Our customers weigh goods on platform and floor scales in food packing rooms and market halls. We need a weighing scale indicator for them: the reading head that takes the platform's signal, shows the weight and tilts toward the user's eye.

1. Volume is 3,000 a year. Factory cost is to be 120 euros or less, with at most 10,000 euros of dedicated tooling.
2. The maker is a sheet metal fabricator with an electronics bench. It has no drawing press or moulding machine, and assembly must need no shimming.
3. Six digits at least 20 mm high, with status marks for mains, battery, automatic, stable, tare and zero.
4. Keys for on, off, zero, tare, count, function and shift, at least 19 mm between centres for gloved fingers.
5. It must feed and read up to four 350 ohm load cells in parallel.
6. It takes our platform cable (7-pin circular plug, 16 mm panel socket), printer cable (3-pin, 12 mm socket) and 9 V, 1 A adapter (5.5 x 2.1 mm plug). Plugs are up to 19 mm across and reach 60 mm from the panel, cable bend included.
7. It fixes to benches, walls and columns with four M5 screws on a 100 x 50 mm pattern.
8. With all plugs in, the face must set anywhere from upright to face-up on a bench, and upright on a wall. Tightened by hand, it holds against 20 N at its top edge. Released, it must not drop.
9. At most 320 mm wide, 210 mm high on a bench at any angle, and 130 mm out from a wall with the face upright. At most 3.5 kg.
10. It runs 16 hours away from the mains with one load cell and recharges within 12 hours. Surroundings are -10 to 40 °C.
11. Splash-proof to IP54 and wiped daily with detergent. No coating that can chip into food.
12. An inspector must be able to seal the calibration.

**Design reasoning**

**What the use asks of the head**

1. The push sets the clamp. I put the tilt axis 13 mm below the face's centre, so 20 N near the top edge acts 94 mm from it: 20 x 0.094 = 1.9 N m. The head's own weight adds up to about 0.25 N m (estimate). That smaller moment is also what must be held with the clamp released.

2. The plugs set the layout. Each needs 60 mm of free length at every angle, close to a wall or bench.

**Where the plugs go**

3. Sockets in the case's bottom wall lose. That wall is 71 mm from the axis, so the plugs would reach 131 mm. The axis would have to stand higher than that, and the top corner, 102 mm from the axis, would pass 230 mm. The limit is 210 mm.

4. Sockets pointing straight back lose on a wall. The cover's outside is 35 mm behind the axis, so the plugs reach 95 mm. With a 2 mm base and 6 mm of clearance, the axis stands 103 mm off the wall and the keys 135 mm. The limit is 130 mm.

5. I choose a hood on the back, 160 x 38 x 30 mm, with the sockets in its lower wall. The far corner of a plug then lies 48 mm below and 58 mm behind the axis: √(48² + 58²) = 75 mm. With the axis 84 mm above the mounting surface, the 2 mm base is 82 mm away, so plugs clear it by over 6 mm all the way round.

**Holding an angle without dropping the head**

6. A toothed quadrant gives only fixed steps and lets the head fall when disengaged. I use friction: a U-bracket, two M8 star knobs, and a 38 mm EPDM washer between each arm and the case.

7. A hand torque of 1 N m on a knob gives about 400 N (estimate). With friction of 0.6 at 13 mm mean radius, both sides hold 2 x 400 x 0.6 x 0.013 = 6.2 N m, against about 2.2 N m needed.

8. The washers are 4 mm thick in 3 mm gaps, so each springs its arm out by 1 mm, with 24 N or more (estimate, with the base screwed down). Loose, they hold 2 x 24 x 0.6 x 0.013 = 0.37 N m, above the 0.25 N m. Stiffness goes with thickness cubed, so 1.5 mm arms would give 0.16 N m and the head would drop. The arms are 2 mm.

9. Each knob screws into a closed nut welded in the side wall, so water cannot enter along the thread.

**A case that can be wiped and still be carried**

10. Painted steel chips, and a drawn or moulded case needs machines the maker lacks. The case, cover, hood and bracket are polished 304 stainless, laser cut, and all but the flat cover are folded. This keeps tooling money for the keypad and cutting dies.

11. The case is 230 x 168 x 60 mm in 1.2 mm sheet. Case, rear frame, cover and hood have about 0.141 m² of sheet. At 2 mm they would gain 0.141 x 0.8 x 8 = 0.9 kg, taking the product from 2.9 to 3.8 kg.

12. The battery sits below the main board. Stacked behind it, the cover would lie 15 (board) + 7 (plug headers) + 51 (battery on foam) = 73 mm behind the face; here it is 63.5 mm. Low down, the battery is also a counterweight.

**Keeping splashes out**

13. Separate push buttons would mean seven holes to seal. One unbroken 0.254 mm polyester film covers keys and window instead. Under it lie a 0.25 mm spacer, seven snap domes and a 0.8 mm key board. Keys are 21.7 mm apart.

14. A key's inner height is 0.6 + 0.25 = 0.85 mm over a 0.8 mm dome. The 0.05 mm gap comes from the layers alone, with nothing to shim.

15. A 0.8 mm polycarbonate pane rests on 5 mm of steel all round the display opening and backs the film.

16. Ten M4 screws squeeze a 5 mm foam gasket. Steel rings stop it at 1 + 2.5 = 3.5 mm, a 30% squeeze. Rivet nuts are closed. Each socket's flange squeezes an O-ring from 1.5 to 1.15 mm, 23%.

17. Two cover screws have cross-drilled heads for a sealing wire. The calibration link, a jumper on two pins, sits on the back of the main board, behind the cover; the circuit is not drawn.

**Power and signal**

18. On battery the indicator draws about 1 W, so 16 hours take 16 / 6 = 2.7 Ah. A 6 V, 4 Ah sealed lead-acid battery leaves a third for cold and ageing. Lithium-ion cells lose because ordinary types must not be charged below freezing. A membrane vent releases the battery's gas.

19. Four 350 ohm cells are 87.5 ohm together. At 5 V they take 57 mA.

20. Three two-digit LED modules give 23 mm digits, with a triangle under each for status.

**Making it at 3,000 a year**

- Case and hood: laser cut, folded, corner seams laser welded, polished.
- Rear frame and cover: flat laser blanks. Tongues on the folded walls locate frame and hood for welding. The hood's upper and lower tongues are spaced differently, so it fits only with its sockets down.
- Bracket and battery strap: laser cut and bent.
- Pivot nuts: turned from 304 bar, a grade that welds.
- Film: hot embossed, then routed. Pane, spacer, gasket, washers and battery pads: steel-rule dies, which cost little.
- Boards: ordered to drawing, with the overvoltage cut-off and calibration jumper fitted; displays soldered in house.
- Bought: knobs, displays, domes, battery, sockets, vent, caps, O-rings and fasteners.

**Order of assembly**

1. Weld board studs, pivot nuts and rear frame into the case; polish; set the rivet nuts.
2. Laminate the keypad and stick it on the face.
3. Pass the main board through the rear opening 20 mm low, raise it, and seat it on its spacers and studs. Fit its nuts.
4. Stick on the gasket and push in the stop rings.
5. Fit sockets, vent and strapped battery to the cover with its welded hood.
6. Connect the leads, battery last. They let the cover come 80 mm off. Screw it on.
7. Stick on the washers, spring the bracket's arms over them and fit the knobs. On site the head comes off again while the bracket is screwed down.

**Check against the brief**

1. Cost: not costed; parts, labour and dies must be priced to show the 120 euros and the 10,000 euros of tooling. Folded sheet, steel-rule dies and catalogue parts serve it.
2. Maker's limits: met; nothing is drawn, moulded in house or shimmed.
3. Display: size and number met, six 23 mm digits against 20 mm, and six marks; the print that names marks and keys is not drawn. From more than 25° to the side, the window's edge hides over half of an outer digit's outer segment. A weight could be misread, so the window must be widened before release.
4. Keys: met, seven at 21.7 mm against 19 mm. At worst tolerance the film rests lightly on a dome.
5. Load cells: 57 mA worked out; the supply and reading circuits must be designed, then tested.
6. Plugs: sockets match. The inlet is rated for 9 V; a 12 V adapter also fits it and must not be used, as it could overheat the charger or overcharge the battery. So the main board has an overvoltage cut-off behind the inlet, set to 10.5 V: at 5% tolerance a 9 V adapter gives at most 9.45 V and a 12 V one at least 11.4 V. The resistors that set it are not drawn, and before release it is to be tested with a 12 V adapter.
7. Fixing: met, 100 x 50 mm. The head must come off to reach the screws.
8. Angles: met, with over 6 mm of plug clearance. The case's lower rear edge, 77 mm from the axis, clears the base by nearly 5 mm and M5 cap screw heads by 2 mm. Holding, tight and loose: to be tested, since friction and knob force are estimates. Loose, the head needs friction of 0.25 / (2 x 24 x 0.013) = 0.4, which wet detergent may undercut; thicker washers must then spring the arms further.
9. Size and mass: met. Width over the knobs is 286 mm (limit 320), greatest height 186 mm (210), wall projection 116 mm (130), mass 2.9 kg (3.5).
10. Running time: 24 Wh / 1 W = 24 hours when new and at room temperature, rated at 20; at -10 °C to be tested, and under 16 hours the battery must grow. Recharge is estimated at under 10 hours, to be tested. The charging circuit is not drawn; its float voltage must stay within the battery's preferred 6.75 to 6.9 V, and its heat in the closed case at 40 °C is to be worked out.
11. Coatings: met on the sheet metal, which is bare stainless. The bought sockets are nickel-plated and the knob studs zinc-plated; whether these flake is to be tested, and any that do must give way to stainless ones. IP54: to be tested, and only with the platform plug in and idle sockets capped. Detergent: to be tested on the film's glued edge.
12. Sealing: met for the cover, by two wired screws, with the calibration jumper behind it; the jumper's circuit is still to be laid out.

design.py (build123d, millimetres) builds the pieces and their assembly, and ends with product, the parts list, where each made piece names the folder of its shop programs. Its other words: bodies: what moves as one, the first standing still; joins: how the copies of a body hold; joints: a tree, each at 0 in the pose drawn; after: joints that move first; holds_by: the pair that keeps a setting, or hand, or load; stops: copies that meet at the end of a range; cables: drawn only; order: each copy with the way it comes from, and how far; show: about six seconds of the product at work; stands: false if it is held, hung or bolted down; mounted: what a wall, door or bench holds; comes_out: pulls right out; yearly: how many are made in a year; spec: the ratings, loads, sizes and flows of such a product.

FILE: design.py
"""Stainless weighing indicator on a tilting bracket."""
from functools import cache
from math import acos, atan2, cos, hypot, radians, sin, tan

from build123d import *


# Housing. The head's frame: x to the right, y up the face, z out of the face, whose outside is z = 0.
WIDTH, HEIGHT, DEPTH = 230, 168, 60
SHEET, BEND = 1.2, 1.5  # thickness and inside bend radius
WELD_GAP, RELIEF, CORNER_NOTCH = 0.15, 1.4, 1.6  # the corners as folded, before the weld fills them
WINDOW, WINDOW_AT, WINDOW_CORNER = (110, 32), (3, 35), 0.6
FACE_WINDOW = [size + 2 for size in WINDOW]  # the steel's edge hides behind the keypad
KEYPAD_SLOT, SLOT_X, SLOT_CORNER = (28, 18), 78, 2  # for the keypad's header
TONGUE, TONGUE_PLAY = 10, 0.2  # they pilot the rear frame and the socket hood for welding
TONGUE_PITCHES = (100, 84)  # on the upper and the lower wall: the hood fits only with its sockets down

# Bracket and tilt clamp
TILT, TILT_RANGE = 23, (-155, 103)
PIVOT_HEIGHT, PIVOT_Y = 84, -13
BRACKET_SHEET, BRACKET_BEND, BASE_DEPTH, ARM_RADIUS, ARM_GAP = 2, 2, 62, 22, 3
BRACKET_WIDTH = WIDTH + 2 * (ARM_GAP + BRACKET_SHEET)
BASE_HOLE, BASE_PITCH = 5.5, (100, 50)  # for M5 screws
THREAD, THREAD_PITCH, PIVOT_HOLE = 8, 1.25, 8.5  # M8
FRICTION_D, FRICTION_BORE, FRICTION_T = 38, 10, 4  # each springs its arm out 1, so the head stays with the knobs loose
NUT_D, NUT_LENGTH, NUT_CHAMFER, SPIGOT_D, SPIGOT_HOLE = 18, 23, 0.5, 11.8, 12  # closed pivot nut
NUT_THREAD, NUT_DRILLED, TAP_DRILL = 14, 18, 6.8

# Catalogue star knob with an M8 stud
KNOB_D, KNOB_HEAD, KNOB_CROWN, KNOB_EDGE = 28, 8.5, 2.5, 1
HUB_D, HUB_LENGTH, HUB_ROOT, DRAFT = 18, 12, 0.5, 1
LOBES, FLUTE_D, FLUTE_DEPTH, LOBE_ROUND = 7, 9, 3, 2
CORE_D, CORE_CIRCLE, CORE_DEPTH = 2.8, 22, 7  # a pocket under each lobe
STUD_LENGTH, STUD_BURIED = 16, 14

# Membrane keypad. From the steel outward: key board with snap domes, spacer, and the unbroken, embossed overlay
OVERLAY, OVERLAY_Y, OVERLAY_CORNER = (211, 137), 3, 6
KEY, KEY_CORNER, ROUND_KEY = (17, 18), 2.5, 17.5
KEY_FIRST, KEY_PITCH, KEY_Y, KEY_COUNT = -76.5, 21.7, -25, 7
KEYS = [(KEY_FIRST + KEY_PITCH * k, KEY_Y) for k in range(KEY_COUNT)]
KEY_BOARD_T, KEY_SPACER_T = 0.8, 0.25
FILM, EMBOSS, EMBOSS_SLOPE = 0.254, 0.6, 45  # 0.010 inch polyester
DOME_D, DOME_PATCH, DOME_HEIGHT, DOME_T, DOME_CROWN, KEY_TRAVEL = 12, 16, 0.8, 0.2, 4, 0.5  # with its adhesive patch
AIR_HOLE, FACE_AIR_HOLE, AIR_HOLES = 1, 3, [(x + 3.5, y) for x, y in KEYS]  # each dome breathes into the housing
PANE, PANE_T, PANE_CORNER = [size + 10 for size in FACE_WINDOW], KEY_BOARD_T, 2  # lies on the steel and backs the overlay
PANE_POCKET = [size + 2 for size in PANE]  # in the key board

# Two-digit LED modules with a status triangle under each digit
MODULE, MODULE_PITCH = (37.2, 35, 9), 37.5
MODULES = [(WINDOW_AT[0] + MODULE_PITCH * k, WINDOW_AT[1]) for k in (-1, 0, 1)]
DIGIT, DIGIT_Y, STROKE, STROKE_GAP, SLANT = (12.5, 23), 1.5, 1.7, 0.3, 6
POINT_X, TRIANGLE_R, TRIANGLE_Y = 6.8, 2.2, -12.8
POTTING, POTTING_SUNK = (35, 33, 2), 1  # the epoxy behind the reflector

# Main board, its mounts and headers
BOARD, BOARD_Y, BOARD_T, BOARD_CORNER, BOARD_HOLE = (180, 62), 47, 1.6, 3, 3.8
POSTS = [(x, 22) for x in (-84, 84)] + [(x, 58) for x in (-84, 0, 84)]
SPACER, POST_LENGTH = (8, 5.3, 12), 20  # the spacer's bore clears the stud's flange
BOARD_FRONT = -SHEET - SPACER[2]
BOARD_BACK = BOARD_FRONT - BOARD_T
HEADERS = {"adapter": (-82, 33), "battery": (-63, 44), "serial": (-12, 57), "load cell": (69, 22), "keypad": (18, 56)}
HEADER_PITCH, HEADER_HEIGHT = 2.5, 7  # XH plugs
CUT_OFF, CUT_OFF_AT = (5, 6.4, 1.2), (-72, 34)  # beside the adapter's header; it opens at 10.5 V
LINK, LINK_AT = (5, 2.5, 8.5), (45, 68)  # the calibration link: two pins under a jumper
LOOPS = {  # slack that lets the cover come 80 off before its leads are unplugged
    "adapter": [(-20, 25, -66), (-10, 32, -42), (-32, 62, -38), (-72, 44, -44)],
    "battery": [(-70, -44, -50), (-76, -58, -36), (-72, -40, -22), (-66, 26, -38)],
    "serial": [(20, 25, -66), (48, 36, -50), (42, 72, -42), (0, 68, -38)],
    "load cell": [(60, 25, -66), (62, 56, -42), (96, 60, -38), (80, 30, -40)],
    "keypad": [(76, -18, -24), (58, 10, -26), (28, 48, -32)],
}

# Rear frame, gasket and cover
OPENING, OPENING_CORNER = (188, 126), 6
COVER, COVER_CORNER = (WIDTH - 4, HEIGHT - 4), 4
SCREW_INSET, SCREW_PITCH, SCREW_D, SCREW_HOLE, SCREW_LENGTH = 9.5, 84, 4, 4.8, 12
SCREWS = [(k * SCREW_PITCH, s * (HEIGHT / 2 - SCREW_INSET)) for s in (1, -1) for k in (-1, 0, 1)]
SCREWS += [(s * (WIDTH / 2 - SCREW_INSET), k * SCREW_PITCH) for s in (-1, 1) for k in (-0.5, 0.5)]
RIVET_D, RIVET_HEAD, RIVET_LENGTH, RIVET_THREAD = 6.1, (9, 1), 15, 12  # closed M4 rivet nuts as set
RIVET_NECK, RIVET_BULGE = (4.6, 4), 8  # bore and depth of the plain neck, and its bulge behind the frame
GASKET_T, GASKET_HOLE, STOP_RING = 5, 9.5, (10, 5.3, 2.5)  # each hole grips a ring, which stops the squeeze at 30%
COVER_Z = -DEPTH - RIVET_HEAD[1] - STOP_RING[2]

# A folded hood on the cover turns the plugs down, so that they clear a wall or bench at every tilt
HOOD, HOOD_Y = (160, 38, 30), 18

# In its lower wall: a vent for the battery's gas, a 5.5 x 2.1 barrel socket, GX12 (all M12x1) and GX16 (M16x1)
SOCKET_PITCH, SOCKET_PLAY, SOCKET_BODY, SOCKET_TAGS = 40, 0.3, 8, 13
M12_FITTINGS = ["vent", "adapter", "serial"]
SOCKET_THREAD = {**dict.fromkeys(M12_FITTINGS, 12), "load cell": 16}
SOCKET_X, SOCKET_Z = {name: (1.5 - k) * SOCKET_PITCH for k, name in enumerate(SOCKET_THREAD)}, -HOOD[2] / 2  # from behind
M12_NUT, M16_NUT = (12, 15, 3), (16, 19, 3)  # thread, across flats, height
VENT_HEAD = (17, 7)  # across flats, height
SOCKET_FLATS = {"adapter": 11, "serial": 11, "load cell": 15}  # they keep a socket from turning with its plug
FLANGE_RIM, FLANGE_T, SOCKET_SLEEVE, JACK_BORE, JACK_PIN, JACK_DEPTH = 3.5, 2.5, 7.5, 6, 2.1, 10
CORD, RING_LAND, GROOVE = 1.5, 0.5, (2, 1.15)  # each flange seats on the steel and squeezes its O-ring by 23%
CAP_WALL, CAP_DEPTH, CAP_TIGHT = 1.5, 4, 0.4

# 6 V 4 Ah lead-acid battery on foam, under a strap; it hangs below the board and the pivot as a counterweight
BATTERY, BATTERY_Y = (101, 70, 47), -24
TAB, TAB_PITCH, TAB_Z = (6, 4.8, 0.8), 46, 12  # 4.8 mm push-on tabs
PAD, PAD_PITCH, PAD_T, PAD_SQUEEZED, PAD_CORNER = (20, 46), 76, 6, 4, 3
STRAP_WIDTH, STRAP_FOOT, STRAP_EAR, STRAP_PLAY, STRAP_CORNER = 20, 18, 14, 1, 2
STRAP_PITCH, STRAP_HOLE, STRAP_STUD_LENGTH = 124, 6.2, 10  # the hole clears the stud's flange
STRAP_HEIGHT = PAD_SQUEEZED + BATTERY[2] + SHEET
STRAP_SPAN, EAR_SPAN = (size + 2 * (STRAP_PLAY + SHEET) for size in BATTERY[:2])

STUD_FLANGE = (1.5, 0.8)  # ISO 13918 PT weld studs: wider than the thread by, and high
M3_WASHER, M3_NUT = (7, 3.2, 0.5), (3, 5.5, 4)  # ISO 7089 and ISO 10511
M4_NUT, M4_FLANGE = (4, 7, 4.5), (10, 4, 1)  # DIN 6923

UP, DOWN = (Align.CENTER, Align.CENTER, Align.MIN), (Align.CENTER, Align.CENTER, Align.MAX)


def plate(size, corner, thickness, holes=(), centre=(0, 0), opening=None):
    """Holes are (place, diameter); the opening is (size, corner, place)."""
    with BuildPart() as part:
        with BuildSketch():
            with Locations(centre):
                RectangleRounded(*size, corner)
            if opening:
                with Locations(opening[2]):
                    RectangleRounded(*opening[0], opening[1], mode=Mode.SUBTRACT)
            for at, d in holes:
                with Locations(at):
                    Circle(d / 2, mode=Mode.SUBTRACT)
        extrude(amount=thickness)
    return part.part


def ring(outside, bore, height):
    with BuildPart() as part:
        Cylinder(outside / 2, height, align=UP)
        Hole(bore / 2)
    return part.part


def channel(span, legs, sheet, bend):
    """The section of a U bent from sheet, its back on y = 0."""
    with BuildSketch() as section:
        with Locations((0, 2 * legs)):
            RectangleRounded(span, 4 * legs, bend + sheet)
        offset(amount=-sheet, mode=Mode.SUBTRACT)
        Rectangle(span, 2 * legs, mode=Mode.INTERSECT)
    return section.sketch


def tongue_places(reach):
    return [(s * pitch / 2, y) for pitch, y in zip(TONGUE_PITCHES, (reach, -reach)) for s in (-1, 1)]


def folded_pan(width, height, depth):
    """Its side walls lap the top and bottom walls in four welded seams; four tongues reach through the plate that closes it."""
    with BuildPart() as pan:
        Box(width, height, depth - SHEET, align=DOWN)
        fillet(pan.edges().group_by(Axis.Z)[-1], BEND + SHEET)
        offset(amount=-SHEET, openings=pan.faces().sort_by(Axis.Z)[0])
        with GridLocations(width - 2 * SHEET - WELD_GAP, height - SHEET, 2, 2):
            Box(WELD_GAP, SHEET, depth, align=DOWN, mode=Mode.SUBTRACT)
        with GridLocations(width, height, 2, 2):
            Box(2 * CORNER_NOTCH, 2 * CORNER_NOTCH, BEND + SHEET, align=DOWN, mode=Mode.SUBTRACT)
        with GridLocations(*(size - 2 * (BEND + SHEET) + RELIEF for size in (width, height)), 2, 2):
            Cylinder(RELIEF / 2, BEND + SHEET, align=DOWN, mode=Mode.SUBTRACT)
        with Locations((0, 0, -depth)), Locations(tongue_places((height - SHEET) / 2)):
            Box(TONGUE, SHEET, SHEET, align=UP)
    return pan.part


def notched(sheet, height, y=0):
    """A plate that lies on the wall edges of a folded pan of that height, and takes its tongues."""
    with BuildPart() as part:
        add(sheet)
        with Locations((0, y)), Locations(tongue_places((height - SHEET) / 2)):
            Box(TONGUE + TONGUE_PLAY, SHEET + TONGUE_PLAY, SHEET, align=UP, mode=Mode.SUBTRACT)
    return part.part


def make_housing():
    with BuildPart() as housing:
        add(folded_pan(WIDTH, HEIGHT, DEPTH))
        with BuildSketch():
            with Locations(WINDOW_AT):
                RectangleRounded(*FACE_WINDOW, WINDOW_CORNER)
            with Locations((SLOT_X, KEY_Y)):
                RectangleRounded(*KEYPAD_SLOT, SLOT_CORNER)
            with Locations(AIR_HOLES):
                Circle(FACE_AIR_HOLE / 2)
        extrude(amount=-SHEET, mode=Mode.SUBTRACT)
        with BuildSketch(Plane.YZ), Locations((PIVOT_Y, -DEPTH / 2)):
            Circle(SPIGOT_HOLE / 2)
        extrude(amount=WIDTH, both=True, mode=Mode.SUBTRACT)
    return housing.part


def make_rear_frame():
    return notched(plate((WIDTH, HEIGHT), 2 * WELD_GAP, SHEET, [(at, RIVET_D) for at in SCREWS], opening=(OPENING, OPENING_CORNER, (0, 0))), HEIGHT)


def make_gasket():
    return plate(COVER, COVER_CORNER, GASKET_T, [(at, GASKET_HOLE) for at in SCREWS], opening=(OPENING, OPENING_CORNER, (0, 0)))


def make_rear_cover():
    mouth = [size - 2 * SHEET for size in HOOD[:2]], SHEET, (0, HOOD_Y)
    return notched(plate(COVER, COVER_CORNER, SHEET, [(at, SCREW_HOLE) for at in SCREWS], opening=mouth), HOOD[1], HOOD_Y)


def socket_section(name, play=0):
    d = SOCKET_THREAD[name] + play
    with BuildSketch() as section:
        Circle(d / 2)
        if name in SOCKET_FLATS:
            Rectangle(SOCKET_FLATS[name] + play, 2 * d, mode=Mode.INTERSECT)
    return section.sketch


def socket_holes():
    return [Pos(x, 0) * socket_section(name, SOCKET_PLAY) for name, x in SOCKET_X.items()]


def make_socket_hood():
    holes = socket_holes()
    with BuildPart() as hood:
        add(folded_pan(*HOOD))
        with BuildSketch(Plane.XZ), Locations((0, SOCKET_Z)):
            add(holes)
        extrude(amount=HOOD[1], mode=Mode.SUBTRACT)
    return hood.part


def arm_outline():
    """An arm from the end of its bend upward, the floor at y = 0."""
    root = BRACKET_BEND + BRACKET_SHEET
    rise = PIVOT_HEIGHT - root
    touch = acos(ARM_RADIUS / hypot(BASE_DEPTH / 2, rise)) - atan2(rise, BASE_DEPTH / 2)
    x, y = ARM_RADIUS * cos(touch), PIVOT_HEIGHT + ARM_RADIUS * sin(touch)
    with BuildSketch() as arm:
        with BuildLine():
            Polyline((-x, y), (-BASE_DEPTH / 2, root), (BASE_DEPTH / 2, root), (x, y))
            ThreePointArc((x, y), (0, PIVOT_HEIGHT + ARM_RADIUS), (-x, y))
        make_face()
        with Locations((0, PIVOT_HEIGHT)):
            Circle(PIVOT_HOLE / 2, mode=Mode.SUBTRACT)
    return arm.sketch


def make_bracket():
    with BuildPart() as bracket:
        with BuildSketch(Plane.XZ):
            add(channel(BRACKET_WIDTH, BRACKET_BEND + BRACKET_SHEET, BRACKET_SHEET, BRACKET_BEND))
        extrude(amount=BASE_DEPTH / 2, both=True)
        with BuildSketch(Plane.YZ.offset(-BRACKET_WIDTH / 2), Plane.YZ.offset(BRACKET_WIDTH / 2 - BRACKET_SHEET)):
            add(arm_outline())
        extrude(amount=BRACKET_SHEET)
        with GridLocations(*BASE_PITCH, 2, 2):
            Hole(BASE_HOLE / 2)
    return bracket.part


def make_battery_strap():
    """A hat over the battery's length, with an ear at each side."""
    leg, top, foot, low = (STRAP_SPAN - SHEET) / 2, STRAP_HEIGHT - SHEET / 2, STRAP_SPAN / 2 + STRAP_FOOT, SHEET / 2
    with BuildPart() as strap:
        with BuildSketch(Plane.XZ):
            with BuildLine():
                FilletPolyline((-foot, low), (-leg, low), (-leg, top), (leg, top), (leg, low), (foot, low), radius=BEND + low)
            trace(line_width=SHEET)
        with BuildSketch(Plane.YZ), Locations((0, STRAP_HEIGHT)):
            add(channel(EAR_SPAN, STRAP_EAR, SHEET, BEND), rotation=180)
        extrude(amount=STRAP_WIDTH / 2, both=True)
        corners = strap.edges().filter_by(lambda edge: abs(edge.length - SHEET) < 0.01)
        along, upward = corners.group_by(Axis.X), corners.filter_by(Axis.Y).group_by(Axis.Z)
        crossing = corners.sort_by_distance((0, 0, top))[:4]
        fillet(along[0] + along[-1] + upward[0] + crossing, STRAP_CORNER)
        with BuildSketch(), GridLocations(STRAP_PITCH, 0, 2, 1):
            Circle(STRAP_HOLE / 2)
        extrude(amount=SHEET, mode=Mode.SUBTRACT)
    return strap.part


def key_outlines(grow=0):
    with BuildSketch() as keys:
        with Locations(KEYS[0]):
            Circle(ROUND_KEY / 2 + grow)
        with Locations(KEYS[1:]):
            RectangleRounded(KEY[0] + 2 * grow, KEY[1] + 2 * grow, KEY_CORNER + grow)
    return keys.sketch


def key_block(grow):
    """The room behind the overlay, grown into the film."""
    with BuildPart() as block:
        with Locations((0, 0, grow)):
            Box(WIDTH, HEIGHT, 5 * FILM, align=DOWN)
        with BuildSketch(Plane.XY.offset(grow)):
            add(key_outlines(grow * tan(radians(45 - EMBOSS_SLOPE / 2))))
        extrude(amount=EMBOSS, taper=EMBOSS_SLOPE)
    return block.part


def keypad_layer(thickness, **cuts):
    return plate(OVERLAY, OVERLAY_CORNER, thickness, centre=(0, OVERLAY_Y), **cuts)


def make_key_board():
    return keypad_layer(KEY_BOARD_T, holes=[(at, AIR_HOLE) for at in AIR_HOLES], opening=(PANE_POCKET, PANE_CORNER, WINDOW_AT))


def make_key_spacer():
    with BuildPart() as spacer:
        add(keypad_layer(KEY_SPACER_T, opening=(WINDOW, WINDOW_CORNER, WINDOW_AT)))
        extrude(key_outlines(), amount=KEY_SPACER_T, mode=Mode.SUBTRACT)
    return spacer.part


def make_overlay():
    """One unbroken film over keys and window."""
    with BuildPart() as overlay:
        add(keypad_layer(2 * (EMBOSS + FILM)))
        add(key_block(FILM), mode=Mode.INTERSECT)
        add(key_block(0), mode=Mode.SUBTRACT)
    return overlay.part


def make_window_pane():
    return plate(PANE, PANE_CORNER, PANE_T)


def make_battery_pad():
    return plate(PAD, PAD_CORNER, PAD_T)


def make_main_board():
    return plate(BOARD, BOARD_CORNER, BOARD_T, [(at, BOARD_HOLE) for at in POSTS], (0, BOARD_Y))


def make_friction_washer():
    return ring(FRICTION_D, FRICTION_BORE, FRICTION_T)


def make_pivot_nut():
    with BuildPart() as part:
        with Locations((0, 0, -SHEET)):
            Cylinder(NUT_D / 2, NUT_LENGTH - SHEET, align=DOWN)
        chamfer(part.edges().sort_by(Axis.Z)[0], NUT_CHAMFER)
        Cylinder(SPIGOT_D / 2, SHEET, align=DOWN)
        Hole(TAP_DRILL / 2, NUT_DRILLED)
        CounterSinkHole(THREAD / 2, PIVOT_HOLE / 2, NUT_THREAD, 90)
    return part.part


# Bought parts; the pins soldered to the main board are left off


@cache
def make_knob():
    rim, reach, parting = HUB_LENGTH + KNOB_HEAD, KNOB_D / 2 + KNOB_EDGE, Plane.XY.offset(HUB_LENGTH)
    with BuildPart() as knob:
        with BuildSketch(parting) as star:
            Circle(KNOB_D / 2)
            with PolarLocations(KNOB_D / 2 - FLUTE_DEPTH + FLUTE_D / 2, LOBES):
                Circle(FLUTE_D / 2, mode=Mode.SUBTRACT)
            fillet(star.vertices(), LOBE_ROUND)
        extrude(amount=KNOB_HEAD + 2 * KNOB_CROWN)
        draft(knob.faces().filter_by(GeomType.CYLINDER), parting, DRAFT)
        with BuildSketch(Plane.XZ):
            with BuildLine():
                TangentArc((0, rim + KNOB_CROWN), (reach, rim), tangent=(1, 0))
                Polyline((reach, rim), (reach, 0), (0, 0), (0, rim + KNOB_CROWN))
            make_face()
        revolve(axis=Axis.Z, mode=Mode.INTERSECT)
        fillet(knob.faces().sort_by(Axis.Z)[-1].edges().filter_by(lambda edge: edge.length < KNOB_HEAD), KNOB_EDGE)
        with Locations(parting):
            Cone(HUB_D / 2 - HUB_LENGTH * tan(radians(DRAFT)), HUB_D / 2, HUB_LENGTH, align=DOWN)
        fillet(knob.faces().filter_by(Axis.Z).sort_by(Axis.Z)[1].inner_wires()[0].edges(), HUB_ROOT)
        with BuildSketch(parting), PolarLocations(CORE_CIRCLE / 2, LOBES, start_angle=180):
            Circle(CORE_D / 2)
        extrude(amount=CORE_DEPTH, taper=DRAFT, mode=Mode.SUBTRACT)
        Cylinder(THREAD / 2, STUD_BURIED, align=UP, mode=Mode.SUBTRACT)
    return knob.part


@cache
def make_led_segments():
    """The light-guiding epoxy of one module: two digits, their points and triangles."""
    across, up, lean, half = DIGIT[0] - STROKE, (DIGIT[1] - STROKE) / 2, tan(radians(SLANT)), STROKE / 2
    bars = [(0, y, across, 0) for y in (-up, 0, up)]
    bars += [(x, y, up, 90 - SLANT) for x in (-across / 2, across / 2) for y in (-up / 2, up / 2)]
    back = Plane.XY.offset(POTTING_SUNK)
    with BuildPart() as epoxy:
        with Locations(back):
            Box(*POTTING, align=UP)
        with BuildSketch(back), GridLocations(MODULE_PITCH / 2, 0, 2, 1):
            for x, y, length, angle in bars:
                tip = length / 2 - STROKE_GAP
                end = [(tip - half, -half), (tip, 0), (tip - half, half)]
                with Locations((x + y * lean, y + DIGIT_Y)):
                    Polygon(*end, *[(-u, -v) for u, v in end], rotation=angle, align=None)
            with Locations((POINT_X, DIGIT_Y - up)):
                Circle(half)
            with Locations((-up * lean, TRIANGLE_Y)):
                RegularPolygon(TRIANGLE_R, 3, rotation=-90)
        extrude(amount=MODULE[2] - POTTING_SUNK)
    return epoxy.part


@cache
def make_display_body():
    with BuildPart() as reflector:
        Box(*MODULE, align=UP)
        Box(*POTTING, align=UP, mode=Mode.SUBTRACT)
        add(make_led_segments(), mode=Mode.SUBTRACT)
    return reflector.part


@cache
def snap_dome(mode):
    """The crown (INTERSECT), which snaps down onto the centre pad, or the rest of the dome and its patch (SUBTRACT)."""
    with BuildPart() as dome:
        with BuildSketch(Plane.XZ):
            with BuildLine():
                top, under = [TangentArc((0, DOME_HEIGHT - down), (DOME_D / 2, DOME_T - down), tangent=(1, 0)) for down in (0, DOME_T)]
                Line(top @ 0, under @ 0)
                Polyline(top @ 1, (DOME_PATCH / 2, DOME_T / 2), (DOME_PATCH / 2, 0), under @ 1)
            make_face()
        revolve(axis=Axis.Z)
        Cylinder(DOME_CROWN / 2, DOME_D, mode=mode)
    return dome.part


def board_part(size):
    """A small part on the back of the main board."""
    with BuildPart() as part:
        Box(*size, align=DOWN)
    return part.part

def make_battery():
    with BuildPart() as battery:
        Box(*BATTERY, align=UP)
        fillet(battery.edges(), 1.5)
        with Locations((-(BATTERY[0] + TAB[0]) / 2, 0, TAB_Z)), GridLocations(0, TAB_PITCH, 1, 2):
            Box(*TAB)
    return battery.part


def fitting(name):
    """The threaded body of a socket or vent, and its flange with an O-ring groove."""
    d = SOCKET_THREAD[name]
    with BuildPart() as body:
        extrude(socket_section(name), amount=-SOCKET_BODY)
        Cylinder(d / 2 + FLANGE_RIM, FLANGE_T, align=UP)
        add(ring(d + 2 * (RING_LAND + GROOVE[0]), d + 2 * RING_LAND, GROOVE[1]), mode=Mode.SUBTRACT)
    return body.part

def o_ring(name):
    with BuildPart() as part:
        Torus((SOCKET_THREAD[name] + CORD) / 2 + RING_LAND, CORD / 2)
    return part.part


def circular_socket(name, pins):
    """A sealed panel socket for a GX plug: coupling sleeve outside, solder pins inside."""
    d = SOCKET_THREAD[name]
    with BuildPart() as socket:  # shell, insulator and pins as one solid, without the coupling thread
        add(fitting(name))
        Cylinder(d / 2, SOCKET_SLEEVE, align=UP)
        Cylinder((d - 3) / 2, SOCKET_SLEEVE, align=UP, mode=Mode.SUBTRACT)
        with Locations((0, 0, -SOCKET_TAGS)), PolarLocations(d / 4 - 0.5, pins):
            Cylinder(0.6, SOCKET_TAGS + 5, align=UP)
    return socket.part


def make_adapter_socket():
    with BuildPart() as socket:
        add(fitting("adapter"))
        Cylinder(JACK_BORE / 2, SOCKET_TAGS, align=DOWN)
        with Locations((0, 0, FLANGE_T - JACK_DEPTH)):
            add(ring(JACK_BORE, JACK_PIN, JACK_DEPTH), mode=Mode.SUBTRACT)
    return socket.part


def make_vent():
    with BuildPart() as vent:  # without its membrane and air passages
        add(fitting("vent"))
        with BuildSketch(Plane.XY.offset(FLANGE_T)):
            RegularPolygon(VENT_HEAD[0] / 2, 6, major_radius=False)
        extrude(amount=VENT_HEAD[1] - FLANGE_T)
    return vent.part


def dust_cap(lid, skirt, bore):
    with BuildPart() as cap:
        Cylinder(skirt / 2, CAP_DEPTH, align=DOWN)
        Hole(bore / 2)
        Cylinder(lid / 2, CAP_WALL, align=UP)
    return cap.part


def make_serial_cap():
    bore = SOCKET_THREAD["serial"] - CAP_TIGHT
    return dust_cap(bore + 2 * CAP_WALL, bore + 2 * CAP_WALL, bore)


def make_adapter_cap():
    skirt = JACK_BORE + CAP_TIGHT
    return dust_cap(2 * JACK_BORE, skirt, skirt - 2 * CAP_WALL)


def make_rivet_nut():
    with BuildPart() as part:  # the seal under its head is drawn as part of the head
        Cylinder(RIVET_HEAD[0] / 2, RIVET_HEAD[1], align=DOWN)
        Cylinder(RIVET_D / 2, RIVET_LENGTH, align=DOWN)
        with Locations((0, 0, -RIVET_NECK[1])):
            Cylinder(RIVET_BULGE / 2, RIVET_NECK[1] - RIVET_HEAD[1] - SHEET, align=UP)
        CounterBoreHole(SCREW_D / 2, RIVET_NECK[0] / 2, RIVET_NECK[1], RIVET_THREAD)
    return part.part


def make_cover_screw():
    with BuildPart() as screw:
        Cylinder(SCREW_D, 3.1, align=UP)
        fillet(screw.edges().sort_by(Axis.Z)[-1], 1.6)
        Cylinder(SCREW_D / 2, SCREW_LENGTH, align=DOWN)
    return screw.part


def make_sealing_screw():
    """A DIN 404 capstan screw: the inspector's sealing wire runs through its head."""
    with BuildPart() as screw:
        Cylinder(3.5, 5, align=UP)
        Cylinder(SCREW_D / 2, SCREW_LENGTH, align=DOWN)
        with Locations((0, 0, 2)):
            Cylinder(1, 8, rotation=(90, 0, 0), mode=Mode.SUBTRACT)
        with Locations((0, 0, 5)):
            Box(8, 1, 1.4, align=DOWN, mode=Mode.SUBTRACT)
    return screw.part


def nut(d, flats, height):
    with BuildPart() as part:
        with BuildSketch():
            RegularPolygon(flats / 2, 6, major_radius=False)
        extrude(amount=height)
        Hole(d / 2)
    return part.part


def make_strap_nut():
    hexagon, flange = nut(*M4_NUT), ring(*M4_FLANGE)
    with BuildPart() as part:
        add([hexagon, flange])
    return part.part


def pin(d, length):
    with BuildPart() as part:
        Cylinder(d / 2, length, align=UP)
    return part.part


def weld_stud(d, length):
    with BuildPart() as stud:
        Cylinder((d + STUD_FLANGE[0]) / 2, STUD_FLANGE[1], align=UP)
        Cylinder(d / 2, length, align=UP)
    return stud.part


HEAD = Pos(0, 0, PIVOT_HEIGHT) * Rot(90 - TILT, 0, 0) * Pos(0, -PIVOT_Y, DEPTH / 2)
FLIP = Rot(0, 180, 0)
SIDES = [HEAD * Pos(s * WIDTH / 2, PIVOT_Y, -DEPTH / 2) * Rot(0, s * 90, 0) for s in (-1, 1)]
KNOBS = [side * Pos(0, 0, ARM_GAP + BRACKET_SHEET) for side in SIDES]
BAY = HEAD * Pos(0, BATTERY_Y, COVER_Z)
FEET = [BAY * Pos(s * STRAP_PITCH / 2, 0) for s in (-1, 1)]
HOOD_AT = HEAD * Pos(0, HOOD_Y, COVER_Z - HOOD[2]) * FLIP
OUTSIDE = {name: HOOD_AT * Pos(x, -HOOD[1] / 2, SOCKET_Z) * Rot(90, 0, 0) for name, x in SOCKET_X.items()}
INSIDE = {name: place * FLIP * Pos(0, 0, SHEET) for name, place in OUTSIDE.items()}
SEATS = [HEAD * Pos(*at, COVER_Z - SHEET) * FLIP for at in SCREWS]

# Rubber and foam are drawn at their free size, into what squeezes them
if __name__ == "__main__":
    assembly = Compound(children=[
        Location() * make_bracket(),  # Bracket-1
        HEAD * make_housing(),  # Housing-1
        HEAD * make_key_board(),  # Key board-1
        HEAD * Pos(0, 0, KEY_BOARD_T) * make_key_spacer(),  # Key spacer-1
        *[HEAD * Pos(*at, KEY_BOARD_T) * snap_dome(Mode.SUBTRACT) for at in KEYS],  # Key switch
        *[HEAD * Pos(*at, KEY_BOARD_T) * snap_dome(Mode.INTERSECT) for at in KEYS],  # Dome crown
        HEAD * Pos(*WINDOW_AT) * make_window_pane(),  # Window pane-1
        HEAD * Pos(0, 0, KEY_BOARD_T + KEY_SPACER_T) * make_overlay(),  # Overlay-1
        HEAD * Pos(0, 0, -DEPTH) * make_rear_frame(),  # Rear frame-1
        *[HEAD * Pos(*at, -DEPTH - RIVET_HEAD[1]) * FLIP * make_rivet_nut() for at in SCREWS],  # Rivet nut
        *[side * make_pivot_nut() for side in SIDES],  # Pivot nut
        *[side * make_friction_washer() for side in SIDES],  # Friction washer
        *[place * make_knob() for place in KNOBS],  # Knob
        *[place * Pos(0, 0, -STUD_LENGTH) * pin(THREAD, STUD_LENGTH + STUD_BURIED) for place in KNOBS],  # Knob stud
        HEAD * Pos(0, 0, BOARD_BACK) * make_main_board(),  # Main board-1
        HEAD * Pos(*CUT_OFF_AT, BOARD_BACK) * board_part(CUT_OFF),  # Overvoltage cut-off-1
        HEAD * Pos(*LINK_AT, BOARD_BACK) * board_part(LINK),  # Calibration link-1
        *[HEAD * Pos(*at, BOARD_FRONT) * make_display_body() for at in MODULES],  # Display body
        *[HEAD * Pos(*at, BOARD_FRONT) * make_led_segments() for at in MODULES],  # LED segments
        *[HEAD * Pos(*at, -SHEET) * FLIP * weld_stud(M3_NUT[0], POST_LENGTH) for at in POSTS],  # Board stud
        *[HEAD * Pos(*at, BOARD_FRONT) * ring(*SPACER) for at in POSTS],  # Spacer
        *[HEAD * Pos(*at, BOARD_BACK) * FLIP * ring(*M3_WASHER) for at in POSTS],  # Board washer
        *[HEAD * Pos(*at, BOARD_BACK - M3_WASHER[2]) * FLIP * nut(*M3_NUT) for at in POSTS],  # Board nut
        HEAD * Pos(0, 0, (COVER_Z - DEPTH - GASKET_T) / 2) * make_gasket(),  # Gasket-1
        *[HEAD * Pos(*at, COVER_Z) * ring(*STOP_RING) for at in SCREWS],  # Stop ring
        HEAD * Pos(0, 0, COVER_Z - SHEET) * make_rear_cover(),  # Rear cover-1
        HOOD_AT * make_socket_hood(),  # Socket hood-1
        *[seat * make_cover_screw() for seat in SEATS[:-2]],  # Cover screw
        *[seat * make_sealing_screw() for seat in SEATS[-2:]],  # Sealing screw
        *[BAY * Pos(s * PAD_PITCH / 2, 0) * make_battery_pad() for s in (-1, 1)],  # Battery pad
        BAY * Pos(0, 0, PAD_SQUEEZED) * make_battery(),  # Battery-1
        BAY * make_battery_strap(),  # Battery strap-1
        *[foot * weld_stud(M4_NUT[0], STRAP_STUD_LENGTH) for foot in FEET],  # Strap stud
        *[foot * Pos(0, 0, SHEET) * make_strap_nut() for foot in FEET],  # Strap nut
        OUTSIDE["load cell"] * Pos(0, 0, GROOVE[1] / 2) * o_ring("load cell"),  # O-ring 17-1
        *[OUTSIDE[name] * Pos(0, 0, GROOVE[1] / 2) * o_ring(name) for name in M12_FITTINGS],  # O-ring 13
        OUTSIDE["load cell"] * circular_socket("load cell", 7),  # Load cell socket-1
        OUTSIDE["serial"] * circular_socket("serial", 3),  # Serial socket-1
        OUTSIDE["adapter"] * make_adapter_socket(),  # Adapter socket-1
        OUTSIDE["serial"] * Pos(0, 0, SOCKET_SLEEVE) * make_serial_cap(),  # Serial cap-1
        OUTSIDE["adapter"] * Pos(0, 0, FLANGE_T) * make_adapter_cap(),  # Adapter cap-1
        OUTSIDE["vent"] * make_vent(),  # Vent-1
        INSIDE["load cell"] * nut(*M16_NUT),  # Panel nut M16-1
        *[INSIDE[name] * nut(*M12_NUT) for name in M12_FITTINGS],  # Panel nut M12
    ])


def point(*at):
    return list((HEAD * Pos(*at)).position)


def way(*along):
    return list((HEAD * Pos(*along)).position - HEAD.position)


def copies(*names):
    return [f"{name}-{k + 1}" for name in names for k in range(COUNT.get(name, 1))]


def made(folder, material, finish, **more):
    return {"folder": folder, "material": material, "finish": finish, **more}


def bought(name, material, finish, **more):
    return {"bought": name, "material": material, "finish": finish, **more}


def thread(male, d, pitch, end, start=0):
    return [{"male": male, "d": d, "pitch": pitch, "from": [0, 0, start], "to": [0, 0, end]}]


def put(source, *names):
    """One step for each piece, with all its copies."""
    return [{"put": [name] if name.startswith("@") else copies(name), "from": source, "travel": 150} for name in names]


def lead(d, colour, terminal, header, pole=0):
    """A lead that leaves a terminal along its z, through a service loop, to its plug on the main board."""
    plug = point(HEADERS[header][0] + pole * HEADER_PITCH, HEADERS[header][1], BOARD_BACK - HEADER_HEIGHT)
    path = [list(terminal.position), *[point(x + pole * HEADER_PITCH, y, z + pole * HEADER_PITCH) for x, y, z in LOOPS[header]], plug]
    ways = [terminal.z_axis.direction, *[(Vector(b) - Vector(a)).normalized() for a, b in zip(path, path[2:])], FRONT]
    return {"d": d, "finish": f"{colour} plastic", "through": [["head", at, list(along)] for at, along in zip(path, ways)]}


STAINLESS, SATIN = "stainless steel 304", "stainless steel"
FRONT, REAR, LEFT, RIGHT, ABOVE = way(0, 0, 1), way(0, 0, -1), [-1, 0, 0], [1, 0, 0], [0, 0, 1]
PIVOT, BELOW, TAGS = [0, 0, PIVOT_HEIGHT], way(0, -1, 0), Pos(0, 0, SOCKET_TAGS - SHEET)
DISPLAY = "two-digit seven-segment LED display, red, common cathode, 2 V 20 mA"
DOME = f"four-leg snap dome switch {DOME_D} mm under a vented adhesive patch, 2.5 N, 12 V 50 mA"
KNOB = f"star knob {KNOB_D} mm with a zinc-plated stud M{THREAD} x {STUD_LENGTH}"
KEY_NAMES = [f"{name} key" for name in ("off", "on", "count", "function", "shift", "tare", "zero")]
LAYERS = ["Housing-1", "Key board-1", "Key spacer-1", "Overlay-1"]
POLES = [("red", -0.5), ("black", 0.5)]
LOOSENED = {"left knob": 180, "right knob": 180}
COUNT = {
    **dict.fromkeys(["Pivot nut", "Friction washer", "Knob", "Knob stud", "Sealing screw", "Battery pad", "Strap stud", "Strap nut"], 2),
    **dict.fromkeys(["Panel nut M12", "O-ring 13"], len(M12_FITTINGS)),
    **dict.fromkeys(["Display body", "LED segments"], len(MODULES)),
    **dict.fromkeys(["Board stud", "Spacer", "Board washer", "Board nut"], len(POSTS)),
    "Key switch": KEY_COUNT, "Dome crown": KEY_COUNT, "Rivet nut": len(SCREWS), "Stop ring": len(SCREWS), "Cover screw": len(SCREWS) - 2,
}
PIECES = {
    "Bracket": made("bracket", STAINLESS, SATIN),
    "Housing": made("housing", STAINLESS, SATIN),
    "Rear frame": made("rear_frame", STAINLESS, SATIN),
    "Rear cover": made("rear_cover", STAINLESS, SATIN),
    "Socket hood": made("socket_hood", STAINLESS, SATIN),
    "Battery strap": made("battery_strap", STAINLESS, SATIN),
    "Pivot nut": made("pivot_nut", STAINLESS, SATIN, threads=thread(False, THREAD, THREAD_PITCH, -NUT_THREAD)),
    "Key board": made("key_board", "FR4", "white plastic"),
    "Key spacer": made("key_spacer", "PET", "#505154 plastic"),
    "Overlay": made("overlay", "PET", "clear"),  # without the print on its back
    "Window pane": made("window_pane", "PC", "clear"),
    "Friction washer": made("friction_washer", "rubber EPDM", "black rubber"),
    "Gasket": made("gasket", "foam", "black rubber"),  # closed-cell EPDM
    "Battery pad": made("battery_pad", "foam", "black rubber"),  # closed-cell EPDM
    "Main board": made("main_board", "FR4", "black plastic"),  # dark, where it shows beside the displays
    "Display body": bought(DISPLAY, "PC", "#26211f plastic", grams=7),
    "LED segments": bought(DISPLAY, "epoxy", "#ff2a3c plastic", grams=5),  # the lit part of the same potted unit
    "Overvoltage cut-off": bought("electronic fuse with adjustable overvoltage cut-off, 2 A, TSSOP-16", "epoxy", "black plastic"),
    "Calibration link": bought("two-pin header 2.54 mm with jumper", "PA6", "black plastic"),
    "Key switch": bought(DOME, "stainless spring steel 301", "white plastic"),
    "Dome crown": bought(DOME, "stainless spring steel 301", "white plastic"),  # the moving middle of the same dome
    "Battery": bought("sealed lead-acid battery 6 V 4 Ah", "ABS", "dark grey plastic", grams=720),
    "Load cell socket": bought("sealed GX16 panel socket, 7 pins", "brass", "nickel", grams=15, threads=thread(True, 16, 1, -SOCKET_BODY)),
    "Serial socket": bought("sealed GX12 panel socket, 3 pins", "brass", "nickel", grams=9, threads=thread(True, 12, 1, -SOCKET_BODY)),
    "Adapter socket": bought("sealed DC panel socket 5.5 x 2.1, 3 A", "brass", "nickel", grams=9, threads=thread(True, 12, 1, -SOCKET_BODY)),
    **{f"O-ring {bore}": {"bought": f"ORING {bore}x{CORD}"} for bore in (13, 17)},
    "Serial cap": bought("dust cap for a GX12 socket", "rubber", "black rubber"),
    "Adapter cap": bought("dust cap for a 5.5 x 2.1 socket", "rubber", "black rubber"),
    "Vent": bought("screw-in membrane vent M12x1", "PA6", "black plastic", threads=thread(True, 12, 1, -SOCKET_BODY)),
    "Panel nut M16": bought("panel nut M16x1", "brass", "nickel", threads=thread(False, 16, 1, 3)),
    "Panel nut M12": bought("panel nut M12x1", "brass", "nickel", threads=thread(False, 12, 1, 3)),
    "Knob": bought(KNOB, "PA6-GF30", "black plastic"),
    "Knob stud": bought(KNOB, "steel", "zinc steel", threads=thread(True, THREAD, THREAD_PITCH, STUD_LENGTH)),
    "Rivet nut": bought("closed-end knurled rivet nut M4, sealed under the head", STAINLESS, SATIN, set=True,
                        threads=thread(False, 4, 0.7, -RIVET_THREAD, -RIVET_NECK[1])),
    "Cover screw": bought(f"ISO7045 M4x{SCREW_LENGTH}", STAINLESS, SATIN),
    "Sealing screw": bought(f"capstan screw DIN 404 M4x{SCREW_LENGTH}", STAINLESS, SATIN, threads=thread(True, 4, 0.7, -SCREW_LENGTH)),
    "Board stud": bought(f"weld stud M3x{POST_LENGTH}", STAINLESS, SATIN, threads=thread(True, 3, 0.5, POST_LENGTH, STUD_FLANGE[1])),
    "Stop ring": bought("stainless spacer {} x {} x {}".format(*STOP_RING), STAINLESS, SATIN),
    "Spacer": bought("nylon spacer {} x {} x {}".format(*SPACER), "PA6", "white plastic"),
    "Board washer": {"bought": "ISO7089 M3"},
    "Board nut": {"bought": "ISO10511 M3"},
    "Strap stud": bought(f"weld stud M4x{STRAP_STUD_LENGTH}", STAINLESS, SATIN, threads=thread(True, 4, 0.7, STRAP_STUD_LENGTH, STUD_FLANGE[1])),
    "Strap nut": bought("serrated flange nut DIN 6923 M4", STAINLESS, SATIN, threads=thread(False, 4, 0.7, M4_NUT[2])),
}

product = {
    "name": "Weighing indicator on a tilting bracket",
    "yearly": 3000,
    "pieces": PIECES,
    "bodies": {
        "bracket": ["Bracket-1"],
        "head": copies(*(name for name in PIECES if name not in ("Bracket", "Knob", "Knob stud", "Dome crown"))),
        "left knob": ["Knob-1", "Knob stud-1"],
        "right knob": ["Knob-2", "Knob stud-2"],
        **{name: [crown] for name, crown in zip(KEY_NAMES, copies("Dome crown"))},
    },
    "joins": [
        *[[copy, "Housing-1", "weld"] for copy in copies("Rear frame", "Pivot nut")],  # by laser, all round; beads not drawn
        ["Socket hood-1", "Rear cover-1", "weld"],  # by laser, all round
        *[[copy, "Housing-1", "weld"] for copy in copies("Board stud")],  # capacitor discharge
        *[[copy, "Rear cover-1", "weld"] for copy in copies("Strap stud")],  # capacitor discharge
        *[[copy, "Rear frame-1", "crimp"] for copy in copies("Rivet nut")],  # upset by the setting tool
        *[[copy, "Main board-1", "solder"] for copy in copies("Display body", "Overvoltage cut-off", "Calibration link")],
        *[[upper, lower, "glue"] for lower, upper in zip(LAYERS, LAYERS[1:])],  # elastic acrylic adhesive over the whole face
        ["Window pane-1", "Key spacer-1", "glue"],
        *[[copy, "Key board-1", "glue"] for copy in copies("Key switch")],  # by its patch
        *[[copy, "Housing-1", "glue"] for copy in copies("Friction washer")],  # self-adhesive
        ["Gasket-1", "Rear frame-1", "glue"],  # self-adhesive
        *[[copy, "Rear cover-1", "glue"] for copy in copies("Battery pad")],  # self-adhesive
        *[[f"{name} cap-1", f"{name} socket-1", "press"] for name in ("Serial", "Adapter")],  # pushed on and pulled off by hand
    ],
    "joints": [
        # On a wall the face stands upright at 67; the case meets the bracket's base at one end, the wall or bench at the other
        {"name": "tilt", "type": "hinge", "on": "bracket", "moves": "head", "at": PIVOT, "axis": LEFT, "range": TILT_RANGE,
         "after": LOOSENED, "holds_by": ["Friction washer-2", "Bracket-1"]},  # both washers hold alike
        *[{"name": name, "type": "screw", "on": "head", "moves": name, "at": PIVOT, "axis": axis, "pitch": THREAD_PITCH,
           "range": [0, 10 * 360], "comes_out": True} for name, axis in zip(LOOSENED, (LEFT, RIGHT))],
        *[{"name": name, "type": "slide", "on": "head", "moves": name, "at": point(*at, 0), "axis": REAR, "range": [0, KEY_TRAVEL]}
          for name, at in zip(KEY_NAMES, KEYS)],  # the overlay's key bends with its dome but is drawn still
    ],
    "stops": [{"joint": name, "at": KEY_TRAVEL, "between": [crown, "Key board-1"]} for name, crown in zip(KEY_NAMES, copies("Dome crown"))],
    "cables": [
        lead(4, "grey", INSIDE["load cell"] * TAGS, "load cell"),  # a bundle of seven wires
        lead(3, "grey", INSIDE["serial"] * TAGS, "serial"),  # a bundle of three
        lead(4, "grey", HEAD * Pos(SLOT_X, KEY_Y, -HEADER_HEIGHT) * FLIP, "keypad"),  # a bundle of eight
        *[lead(1.6, colour, INSIDE["adapter"] * TAGS * Pos(-pole * HEADER_PITCH, 0), "adapter", pole) for colour, pole in POLES],
        *[lead(1.6, colour, BAY * Pos(-BATTERY[0] / 2 - TAB[0], pole * TAB_PITCH, PAD_SQUEEZED + TAB_Z) * Rot(0, -90, 0), "battery", pole)
          for colour, pole in POLES],
    ],
    "order": [
        {"put": ["Bracket-1"]},
        {"group": "head", "steps": [
            {"put": ["Housing-1"]},
            *put(REAR, "Board stud"),
            *[{"put": [copy], "path": [way(inward, 0, 0), way(0, 0, -DEPTH)]} for copy, inward in zip(copies("Pivot nut"), (5, -5))],
            *put(REAR, "Rear frame", "Rivet nut"),
            {"group": "keypad", "steps": [
                {"put": ["Key board-1"]},
                *put(FRONT, "Key spacer"),
                {"put": copies("Key switch", "Dome crown"), "from": FRONT, "travel": 30},
                *put(FRONT, "Overlay"),
                *put(REAR, "Window pane"),
            ]},
            *put(FRONT, "@keypad"),
            {"group": "board", "steps": [
                {"put": ["Main board-1"]},
                *put(REAR, "Overvoltage cut-off", "Calibration link"),
                *[{"put": unit, "from": FRONT, "travel": 30} for unit in zip(copies("Display body"), copies("LED segments"))],
            ]},
            *put(REAR, "Spacer"),
            {"put": ["@board"], "path": [way(0, 0, -12), way(0, -20, 0), way(0, 0, -DEPTH)]},  # in through the frame, then up and onto its studs
            *put(REAR, "Board washer", "Board nut", "Gasket", "Stop ring"),
            {"group": "back", "steps": [
                {"put": ["Rear cover-1"]},
                *put(REAR, "Socket hood"),
                *put(FRONT, "Strap stud"),
                *put(BELOW, "O-ring 17", "O-ring 13", "Load cell socket", "Serial socket", "Adapter socket", "Vent"),
                {"put": copies("Panel nut M16", "Panel nut M12"), "path": [way(0, SOCKET_TAGS, 0), way(0, 0, DEPTH)]},
                *put(FRONT, "Battery pad", "Battery", "Battery strap", "Strap nut"),
            ]},
            *put(REAR, "@back", "Cover screw", "Sealing screw"),
            *put(BELOW, "Serial cap", "Adapter cap"),
            *[{"put": [copy], "from": side, "travel": 30} for copy, side in zip(copies("Friction washer"), (LEFT, RIGHT))],
        ]},
        *put(ABOVE, "@head"),  # the arms spring apart over the washers
        *[{"put": unit, "from": side, "travel": 40} for *unit, side in zip(copies("Knob"), copies("Knob stud"), (LEFT, RIGHT))],
    ],

    "show": [
        {"move": {"on key": KEY_TRAVEL}, "seconds": 0.2},
        {"move": {"on key": 0}, "seconds": 0.2},
        {"light": True, "seconds": 1.2},
        {"move": LOOSENED, "seconds": 0.7},
        {"move": {"tilt": -TILT}, "seconds": 0.7},
        {"move": {"tilt": 90 - TILT}, "seconds": 1.2},
        {"move": {"tilt": 0}, "seconds": 0.9},
        {"move": dict.fromkeys(LOOSENED, 0), "seconds": 0.7},
        {"move": {"zero key": KEY_TRAVEL}, "seconds": 0.2},
        {"move": {"zero key": 0}, "seconds": 0.2},
    ],
    "stands": False,  # it can stand free, but in use is screwed to a bench, wall or column
    "mounted": ["Bracket-1"],
    "spec": {
        "volts": 9, "watts": 7,  # while a flat battery charges; on the battery it draws about 1 W
        "ip": 54,  # with the caps on and the load cell plugged in
        "run_hours": 20, "celsius": [-10, 40], "grams": 2900,
        "mates": [["Bracket-1", f"holes {BASE_PITCH[0]}"]],
        "loads": [{"on": "Housing-1", "newtons": 20, "way": REAR, "at": point(0, HEIGHT / 2 - BEND - SHEET, 0)}],
    },
}
